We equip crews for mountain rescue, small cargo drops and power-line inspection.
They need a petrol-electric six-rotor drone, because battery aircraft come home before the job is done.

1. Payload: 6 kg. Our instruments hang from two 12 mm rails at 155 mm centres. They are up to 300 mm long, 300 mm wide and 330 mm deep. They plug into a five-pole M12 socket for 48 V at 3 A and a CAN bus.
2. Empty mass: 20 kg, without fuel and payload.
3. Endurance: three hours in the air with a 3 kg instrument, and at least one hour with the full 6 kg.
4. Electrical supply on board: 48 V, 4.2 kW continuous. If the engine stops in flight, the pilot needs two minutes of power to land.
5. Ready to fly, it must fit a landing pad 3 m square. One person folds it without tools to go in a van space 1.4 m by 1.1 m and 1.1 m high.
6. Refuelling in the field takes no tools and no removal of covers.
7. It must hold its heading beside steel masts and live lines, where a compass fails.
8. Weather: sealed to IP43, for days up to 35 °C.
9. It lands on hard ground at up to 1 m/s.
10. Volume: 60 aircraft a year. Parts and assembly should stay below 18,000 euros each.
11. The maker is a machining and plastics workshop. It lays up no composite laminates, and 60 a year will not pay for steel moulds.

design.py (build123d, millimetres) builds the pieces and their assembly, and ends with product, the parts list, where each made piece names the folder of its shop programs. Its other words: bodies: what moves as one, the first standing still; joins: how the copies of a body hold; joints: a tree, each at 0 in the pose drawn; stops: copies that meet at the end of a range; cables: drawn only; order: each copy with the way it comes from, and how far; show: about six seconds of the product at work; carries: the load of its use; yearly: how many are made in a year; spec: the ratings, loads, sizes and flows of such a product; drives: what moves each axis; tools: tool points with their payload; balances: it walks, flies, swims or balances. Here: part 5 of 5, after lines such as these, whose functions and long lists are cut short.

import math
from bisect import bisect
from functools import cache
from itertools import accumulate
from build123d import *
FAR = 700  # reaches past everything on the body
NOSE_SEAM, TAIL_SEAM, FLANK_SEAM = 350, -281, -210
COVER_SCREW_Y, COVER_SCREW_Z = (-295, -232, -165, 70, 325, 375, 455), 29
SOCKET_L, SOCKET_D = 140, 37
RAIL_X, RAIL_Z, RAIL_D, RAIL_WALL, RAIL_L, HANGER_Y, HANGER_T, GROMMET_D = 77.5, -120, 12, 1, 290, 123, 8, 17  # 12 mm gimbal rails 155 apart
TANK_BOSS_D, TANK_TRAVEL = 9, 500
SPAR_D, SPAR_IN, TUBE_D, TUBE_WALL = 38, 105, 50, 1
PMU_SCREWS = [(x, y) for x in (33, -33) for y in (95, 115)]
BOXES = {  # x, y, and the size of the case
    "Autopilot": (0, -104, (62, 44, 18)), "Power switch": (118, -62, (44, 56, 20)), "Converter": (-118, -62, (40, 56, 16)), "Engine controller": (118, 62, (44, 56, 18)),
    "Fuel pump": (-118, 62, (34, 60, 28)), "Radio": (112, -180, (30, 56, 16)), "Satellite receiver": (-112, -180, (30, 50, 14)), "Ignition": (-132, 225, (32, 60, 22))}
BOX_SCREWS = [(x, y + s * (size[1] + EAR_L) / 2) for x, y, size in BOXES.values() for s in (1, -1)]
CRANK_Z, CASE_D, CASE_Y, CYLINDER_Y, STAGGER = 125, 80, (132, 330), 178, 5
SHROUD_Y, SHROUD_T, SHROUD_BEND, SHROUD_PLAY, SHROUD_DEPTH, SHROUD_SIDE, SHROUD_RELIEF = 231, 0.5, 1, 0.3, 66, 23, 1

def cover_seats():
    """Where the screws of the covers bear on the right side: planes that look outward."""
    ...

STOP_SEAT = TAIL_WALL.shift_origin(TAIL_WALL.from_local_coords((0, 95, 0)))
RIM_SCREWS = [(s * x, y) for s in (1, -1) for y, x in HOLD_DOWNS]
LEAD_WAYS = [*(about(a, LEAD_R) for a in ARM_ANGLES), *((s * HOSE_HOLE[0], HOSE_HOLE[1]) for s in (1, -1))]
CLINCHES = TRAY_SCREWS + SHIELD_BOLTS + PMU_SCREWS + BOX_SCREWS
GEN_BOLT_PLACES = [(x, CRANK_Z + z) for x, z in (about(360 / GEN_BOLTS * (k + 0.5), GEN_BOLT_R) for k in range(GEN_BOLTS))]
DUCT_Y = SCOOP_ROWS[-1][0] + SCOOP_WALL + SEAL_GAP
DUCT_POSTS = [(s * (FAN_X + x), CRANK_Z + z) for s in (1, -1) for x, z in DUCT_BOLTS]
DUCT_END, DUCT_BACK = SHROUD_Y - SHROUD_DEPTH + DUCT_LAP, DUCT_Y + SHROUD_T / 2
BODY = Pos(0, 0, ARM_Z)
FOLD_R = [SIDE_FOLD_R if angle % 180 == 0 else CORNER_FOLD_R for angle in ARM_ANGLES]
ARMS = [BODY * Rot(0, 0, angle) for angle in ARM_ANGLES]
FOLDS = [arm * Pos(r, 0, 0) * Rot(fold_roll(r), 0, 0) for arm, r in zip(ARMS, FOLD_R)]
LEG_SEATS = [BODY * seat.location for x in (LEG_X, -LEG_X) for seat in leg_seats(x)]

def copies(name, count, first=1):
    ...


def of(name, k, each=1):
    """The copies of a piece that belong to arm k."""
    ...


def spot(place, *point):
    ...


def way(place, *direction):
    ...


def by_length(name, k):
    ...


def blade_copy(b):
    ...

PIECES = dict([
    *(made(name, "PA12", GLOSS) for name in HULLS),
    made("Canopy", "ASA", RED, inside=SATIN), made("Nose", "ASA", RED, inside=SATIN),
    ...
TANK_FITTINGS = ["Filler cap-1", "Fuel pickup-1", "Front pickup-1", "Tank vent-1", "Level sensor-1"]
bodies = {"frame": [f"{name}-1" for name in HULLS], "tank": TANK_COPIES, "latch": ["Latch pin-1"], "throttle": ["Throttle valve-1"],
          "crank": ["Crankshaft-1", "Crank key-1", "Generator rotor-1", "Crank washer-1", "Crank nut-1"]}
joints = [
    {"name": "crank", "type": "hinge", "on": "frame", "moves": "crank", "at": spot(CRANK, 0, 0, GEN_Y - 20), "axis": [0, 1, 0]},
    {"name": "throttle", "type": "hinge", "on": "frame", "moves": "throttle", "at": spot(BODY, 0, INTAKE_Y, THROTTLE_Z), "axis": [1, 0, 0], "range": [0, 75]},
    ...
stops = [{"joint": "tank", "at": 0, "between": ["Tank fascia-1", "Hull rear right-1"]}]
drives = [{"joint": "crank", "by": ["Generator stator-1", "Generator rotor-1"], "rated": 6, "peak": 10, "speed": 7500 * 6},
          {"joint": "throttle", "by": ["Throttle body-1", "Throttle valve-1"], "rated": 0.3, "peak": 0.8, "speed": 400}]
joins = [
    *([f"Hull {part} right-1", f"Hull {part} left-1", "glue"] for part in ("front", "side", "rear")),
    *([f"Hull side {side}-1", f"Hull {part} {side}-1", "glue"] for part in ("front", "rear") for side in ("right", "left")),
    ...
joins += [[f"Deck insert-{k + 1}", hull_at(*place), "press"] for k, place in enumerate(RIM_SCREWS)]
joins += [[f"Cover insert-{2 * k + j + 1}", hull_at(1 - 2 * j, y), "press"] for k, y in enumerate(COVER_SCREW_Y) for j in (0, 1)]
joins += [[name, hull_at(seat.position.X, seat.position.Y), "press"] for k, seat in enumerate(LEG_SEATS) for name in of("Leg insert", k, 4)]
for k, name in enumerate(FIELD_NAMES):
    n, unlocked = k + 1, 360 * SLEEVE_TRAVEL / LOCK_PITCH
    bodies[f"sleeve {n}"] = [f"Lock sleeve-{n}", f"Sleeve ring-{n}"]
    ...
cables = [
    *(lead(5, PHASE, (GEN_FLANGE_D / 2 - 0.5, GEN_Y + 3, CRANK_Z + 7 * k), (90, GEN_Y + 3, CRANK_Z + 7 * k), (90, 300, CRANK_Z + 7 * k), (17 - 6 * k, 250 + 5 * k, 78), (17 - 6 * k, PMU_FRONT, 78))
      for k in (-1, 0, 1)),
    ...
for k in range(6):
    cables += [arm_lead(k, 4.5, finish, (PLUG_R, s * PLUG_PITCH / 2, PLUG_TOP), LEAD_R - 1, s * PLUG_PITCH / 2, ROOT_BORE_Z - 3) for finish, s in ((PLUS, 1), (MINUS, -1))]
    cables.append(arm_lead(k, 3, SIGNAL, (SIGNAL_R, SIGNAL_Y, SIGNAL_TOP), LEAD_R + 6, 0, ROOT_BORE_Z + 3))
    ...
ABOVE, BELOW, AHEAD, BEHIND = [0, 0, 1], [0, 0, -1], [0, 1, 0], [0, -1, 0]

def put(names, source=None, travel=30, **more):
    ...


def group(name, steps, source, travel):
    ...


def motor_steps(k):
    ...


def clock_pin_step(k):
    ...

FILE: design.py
def arm_steps(k):
    n, out, inward = k + 1, way(ARMS[k], 1, 0, 0), way(ARMS[k], -1, 0, 0)
    sleeve = [put(f"Lock sleeve-{n}"), put(f"Sleeve ring-{n}", in_place="opened")]
    drive = [put(f"Motor tray-{n}"), put(f"Arm lamp-{n}", BELOW), put(f"Speed controller-{n}", ABOVE, 40), *group(f"motor {n}", motor_steps(k), ABOVE, 30), put(of("Motor screw", k, 4), BELOW, 35)]
    return [put(f"Fold root-{n}"), put(f"Fold knuckle-{n}", out, 30), put(f"Fold pin-{n}", way(FOLDS[k], 0, 1, 0), 55), *group(f"lock {n}", sleeve, inward, 110),
            put(by_length("tube", k), out, 90), clock_pin_step(3 * k + 1), *group(f"drive {n}", drive, out, 90), put(f"Clamp cap-{n}", ABOVE, 70), clock_pin_step(3 * k + 2),
            put(of("Clamp screw", k, 4), ABOVE)]


def propeller_steps(k):
    n, washers = k + 1, of("Blade washer", k, 4)
    return [put(f"Propeller hub-{n}", ABOVE), put(of("Hub screw", k, 4), ABOVE), put(of("Blade bush", k, 2), ABOVE), put(of("Blade damper", k, 2), ABOVE), put(washers[::2], ABOVE),
            put([blade_copy(2 * k), blade_copy(2 * k + 1)], ABOVE, 40), put(washers[1::2], ABOVE), put(f"Hub bridge-{n}", ABOVE), put(of("Pivot bolt", k, 2), ABOVE, 35)]


def cover_way(k):
    normal = cover_seats()[k // 2].z_dir
    return [round(v, 4) for v in (normal.X * (1 - 2 * (k % 2)), normal.Y, normal.Z)]


def cover_screws(y0, y1):
    return [put(f"Cover {piece}-{k + 1}", cover_way(k), 20) for k in range(2 * len(COVER_SCREW_Y)) if y0 < COVER_SCREW_Y[k // 2] < y1 for piece in ("washer", "screw")]


engine_steps = [
    put(["Engine-1", "Crankshaft-1"]), put("Generator stator-1", AHEAD, 80),
    *(put(f"Generator screw-{k + 1}", path=[[0, -30, 0], [round(x, 1), 0, round(z - CRANK_Z, 1)]]) for k, (x, z) in enumerate(GEN_BOLT_PLACES)),
    put("Crank key-1", path=[[3, 0, 0], [0, 50, 0]]), put("Generator rotor-1", AHEAD, 70),
    put("Crank washer-1", AHEAD), put("Crank nut-1", AHEAD), put("Engine cradle-1", BELOW), put(copies("Engine screw", 4), BELOW, 35),
    put(["Throttle body-1", "Throttle valve-1"], ABOVE), put(copies("Flange screw", 2, 5), ABOVE, 20),
    *(step for k in (1, 2) for step in group(f"exhaust {k}", [put(f"Silencer-{k}"), put(f"Exhaust stack-{k}", ABOVE)], ABOVE, 160)), put(copies("Flange screw", 4), ABOVE, 20),
    put(copies("Silencer jacket", 2), in_place="tied"), put(["Crank pickup-1", "Head sensor-1"], [1, 0, 0], 40), put("Head sensor-2", [-1, 0, 0]),
    put(["Shroud right-1", "Shroud left-1"], path=[[0, SHROUD_DEPTH, 0], [0, 0, 150]]), put(copies("Cooling fan", 2), path=[[0, 5, 0], [0, 0, 150]]), put(copies("Fan screw", 8), AHEAD, 45),
    put("Silencer stay-1", ABOVE, 200), put(copies("Stay screw", 4), ABOVE, 15), put("Air filter-1", ABOVE)]
deck_steps = [
    put("Main deck-1"), put(copies("Standoff", 6), BELOW, 20), put(copies("Clinch nut", len(CLINCHES)) + copies("Mount nut", 4), BELOW, 10),
    put(copies("Deck grommet", len(LEAD_WAYS)), ABOVE, 10), put(copies("Spar block", 6), BELOW), put(copies("Block screw", 24), ABOVE, 15),
    put("Lower deck-1", BELOW), put(copies("Block screw", 24, 25), BELOW, 15)]
tank_steps = [put("Tank-1"), put(TANK_FITTINGS, ABOVE, 80), put(copies("Tank boss", 4), BEHIND), put("Tank fascia-1", BEHIND, 40),
              put("Tank handle-1", BEHIND), put(copies("Handle screw", 4), BEHIND)]
tail_steps = [put("Tail cone right-1"), put("Tail cone left-1", [-1, 0, 0]), put("Stop button-1", way(STOP_SEAT.location, 0, 0, 1), 25),
              put("Button nut-1", way(STOP_SEAT.location, 0, 0, -1), 25), put("Tail wing-1", ABOVE, 110),
              *(step for k in (1, 2) for step in group(f"pod {k}", [put(f"Antenna pod-{k}"), put(f"Antenna-{k}", ABOVE), put(of("Antenna screw", k - 1, 2), BELOW, 60)], ABOVE, 80))]
canopy_steps = [put("Canopy-1"), put("Hatch rim-1", BELOW, 400),
                *(put(f"Scoop {side}-1", path=[[-s * 25, 0, -25], [0, 0, -400]]) for side, s in (("right", 1), ("left", -1))), put("Rain baffle-1", BELOW, 400)]
order = [
    put("Hull side right-1"), put("Hull side left-1", [-1, 0, 0]),
    *(step for part, source in (("front", AHEAD), ("rear", BEHIND)) for step in group(part, [put(f"Hull {part} right-1"), put(f"Hull {part} left-1", [-1, 0, 0])], source, 30)),
    put("Hull bow-1", AHEAD), put(copies("Deck insert", len(RIM_SCREWS)), ABOVE, 12), *(put(f"Cover insert-{k + 1}", cover_way(k), 12) for k in range(2 * len(COVER_SCREW_Y))),
    *(put(of("Leg insert", k, 4), way(seat, 0, 0, -1), 15) for k, seat in enumerate(LEG_SEATS)),
    put(["Payload socket-1", "Radio antenna-1"], BELOW), put("Antenna nut-1", ABOVE), put(copies("Rail grommet", 4), AHEAD, 20), put(copies("Payload rail", 2), AHEAD, RAIL_L),
    *(step for k in (0, 1) for step in group(f"leg {k + 1}", [put(f"Leg hoop-{k + 1}"), *(put(f"Leg socket-{j + 1}", way(LEG_SEATS[j], 0, 0, 1), SOCKET_L) for j in (2 * k, 2 * k + 1))], BELOW, 60)),
    *(put(of("Leg screw", k, 4), path=[way(seat, 0, 0, -SOCKET_L / 2), [math.copysign(80, seat.position.X), 0, 0]]) for k, seat in enumerate(LEG_SEATS)),
    *group("decks", deck_steps, ABOVE, 90), *(put(by_length("spar", k), way(ARMS[k], 1, 0, 0), FOLD_R[k] - SPAR_IN + 10) for k in range(6)), put(copies("Spar screw", 6), ABOVE, 15),
    put(copies("Deck screw", len(RIM_SCREWS)), ABOVE, 20),
    *(step for k in range(6) for step in group(f"arm {k + 1}", arm_steps(k), way(ARMS[k], 1, 0, 0), 70)), *(clock_pin_step(3 * k) for k in range(6)),
    *group("board", [put("Power board-1"), put([*copies("Arm plug", 6), "Main plug-1"], ABOVE)], ABOVE, 40), put(copies("Board screw", 6), ABOVE),
    put([f"{name}-1" for name in ("Power manager", *BOXES)], ABOVE), put(copies("Unit screw", len(PMU_SCREWS + BOX_SCREWS)), ABOVE), put(copies("Engine mount", 4), ABOVE),
    *group("engine set", engine_steps, ABOVE, 120), put(copies("Cradle screw", 4), ABOVE, 25),
    put(["Duct right-1", "Duct left-1"], path=[[0, DUCT_Y - DUCT_END, 0], [0, 0, 150]]), put(copies("Duct screw", len(DUCT_POSTS)), BEHIND, 15), put(copies("Duct seal", 2), BEHIND, 15),
    put("Heat shield-1", ABOVE, 200), put(copies("Shield screw", 4), ABOVE, 15),
    put("Battery tray-1", ABOVE), put(copies("Tray screw", 4), ABOVE), put(copies("Battery", 2), ABOVE, 40), put(copies("Battery strap", 2), in_place="tied"),
    *group("tank", tank_steps, BEHIND, TANK_TRAVEL + 20), put(["Latch body-1", "Latch pin-1"], BELOW, 35),
    put("Nose-1", ABOVE, 360), *cover_screws(NOSE_SEAM, FAR), *group("tail", tail_steps, ABOVE, 90), *cover_screws(-FAR, FLANK_SEAM),
    *group("canopy", canopy_steps, ABOVE, 430), *cover_screws(FLANK_SEAM, NOSE_SEAM), *(step for k in range(6) for step in propeller_steps(k))]


def running(turns, throttle, seconds):
    return {"move": {**{f"rotor {n}": 360 * turns for n in range(1, 7)}, "crank": 720 * turns, "throttle": throttle}, "seconds": seconds, "steady": True}


# Take-off mass is 32 kg at most: the full payload with 4 litres of fuel, or a full tank with 3 kg of payload.
product = {
    "name": "Hybrid hexacopter", "yearly": 60, "pieces": PIECES, "bodies": bodies, "joins": joins, "joints": joints, "stops": stops, "drives": drives, "cables": cables, "order": order,
    "balances": True, "tools": [{"on": "Payload rail-1", "at": spot(BODY, 0, 0, RAIL_Z), "payload_kg": 6}], "carries": [{"on": copies("Payload rail", 2), "newtons": 60}],
    "show": [running(1, 15, 1.5), {"light": True, "seconds": 0.3}, running(4, 45, 2), running(9, 75, 2.2)],
    "spec": {"grams": 20000, "volts": 48, "watts": 4200, "ip": 43},
}
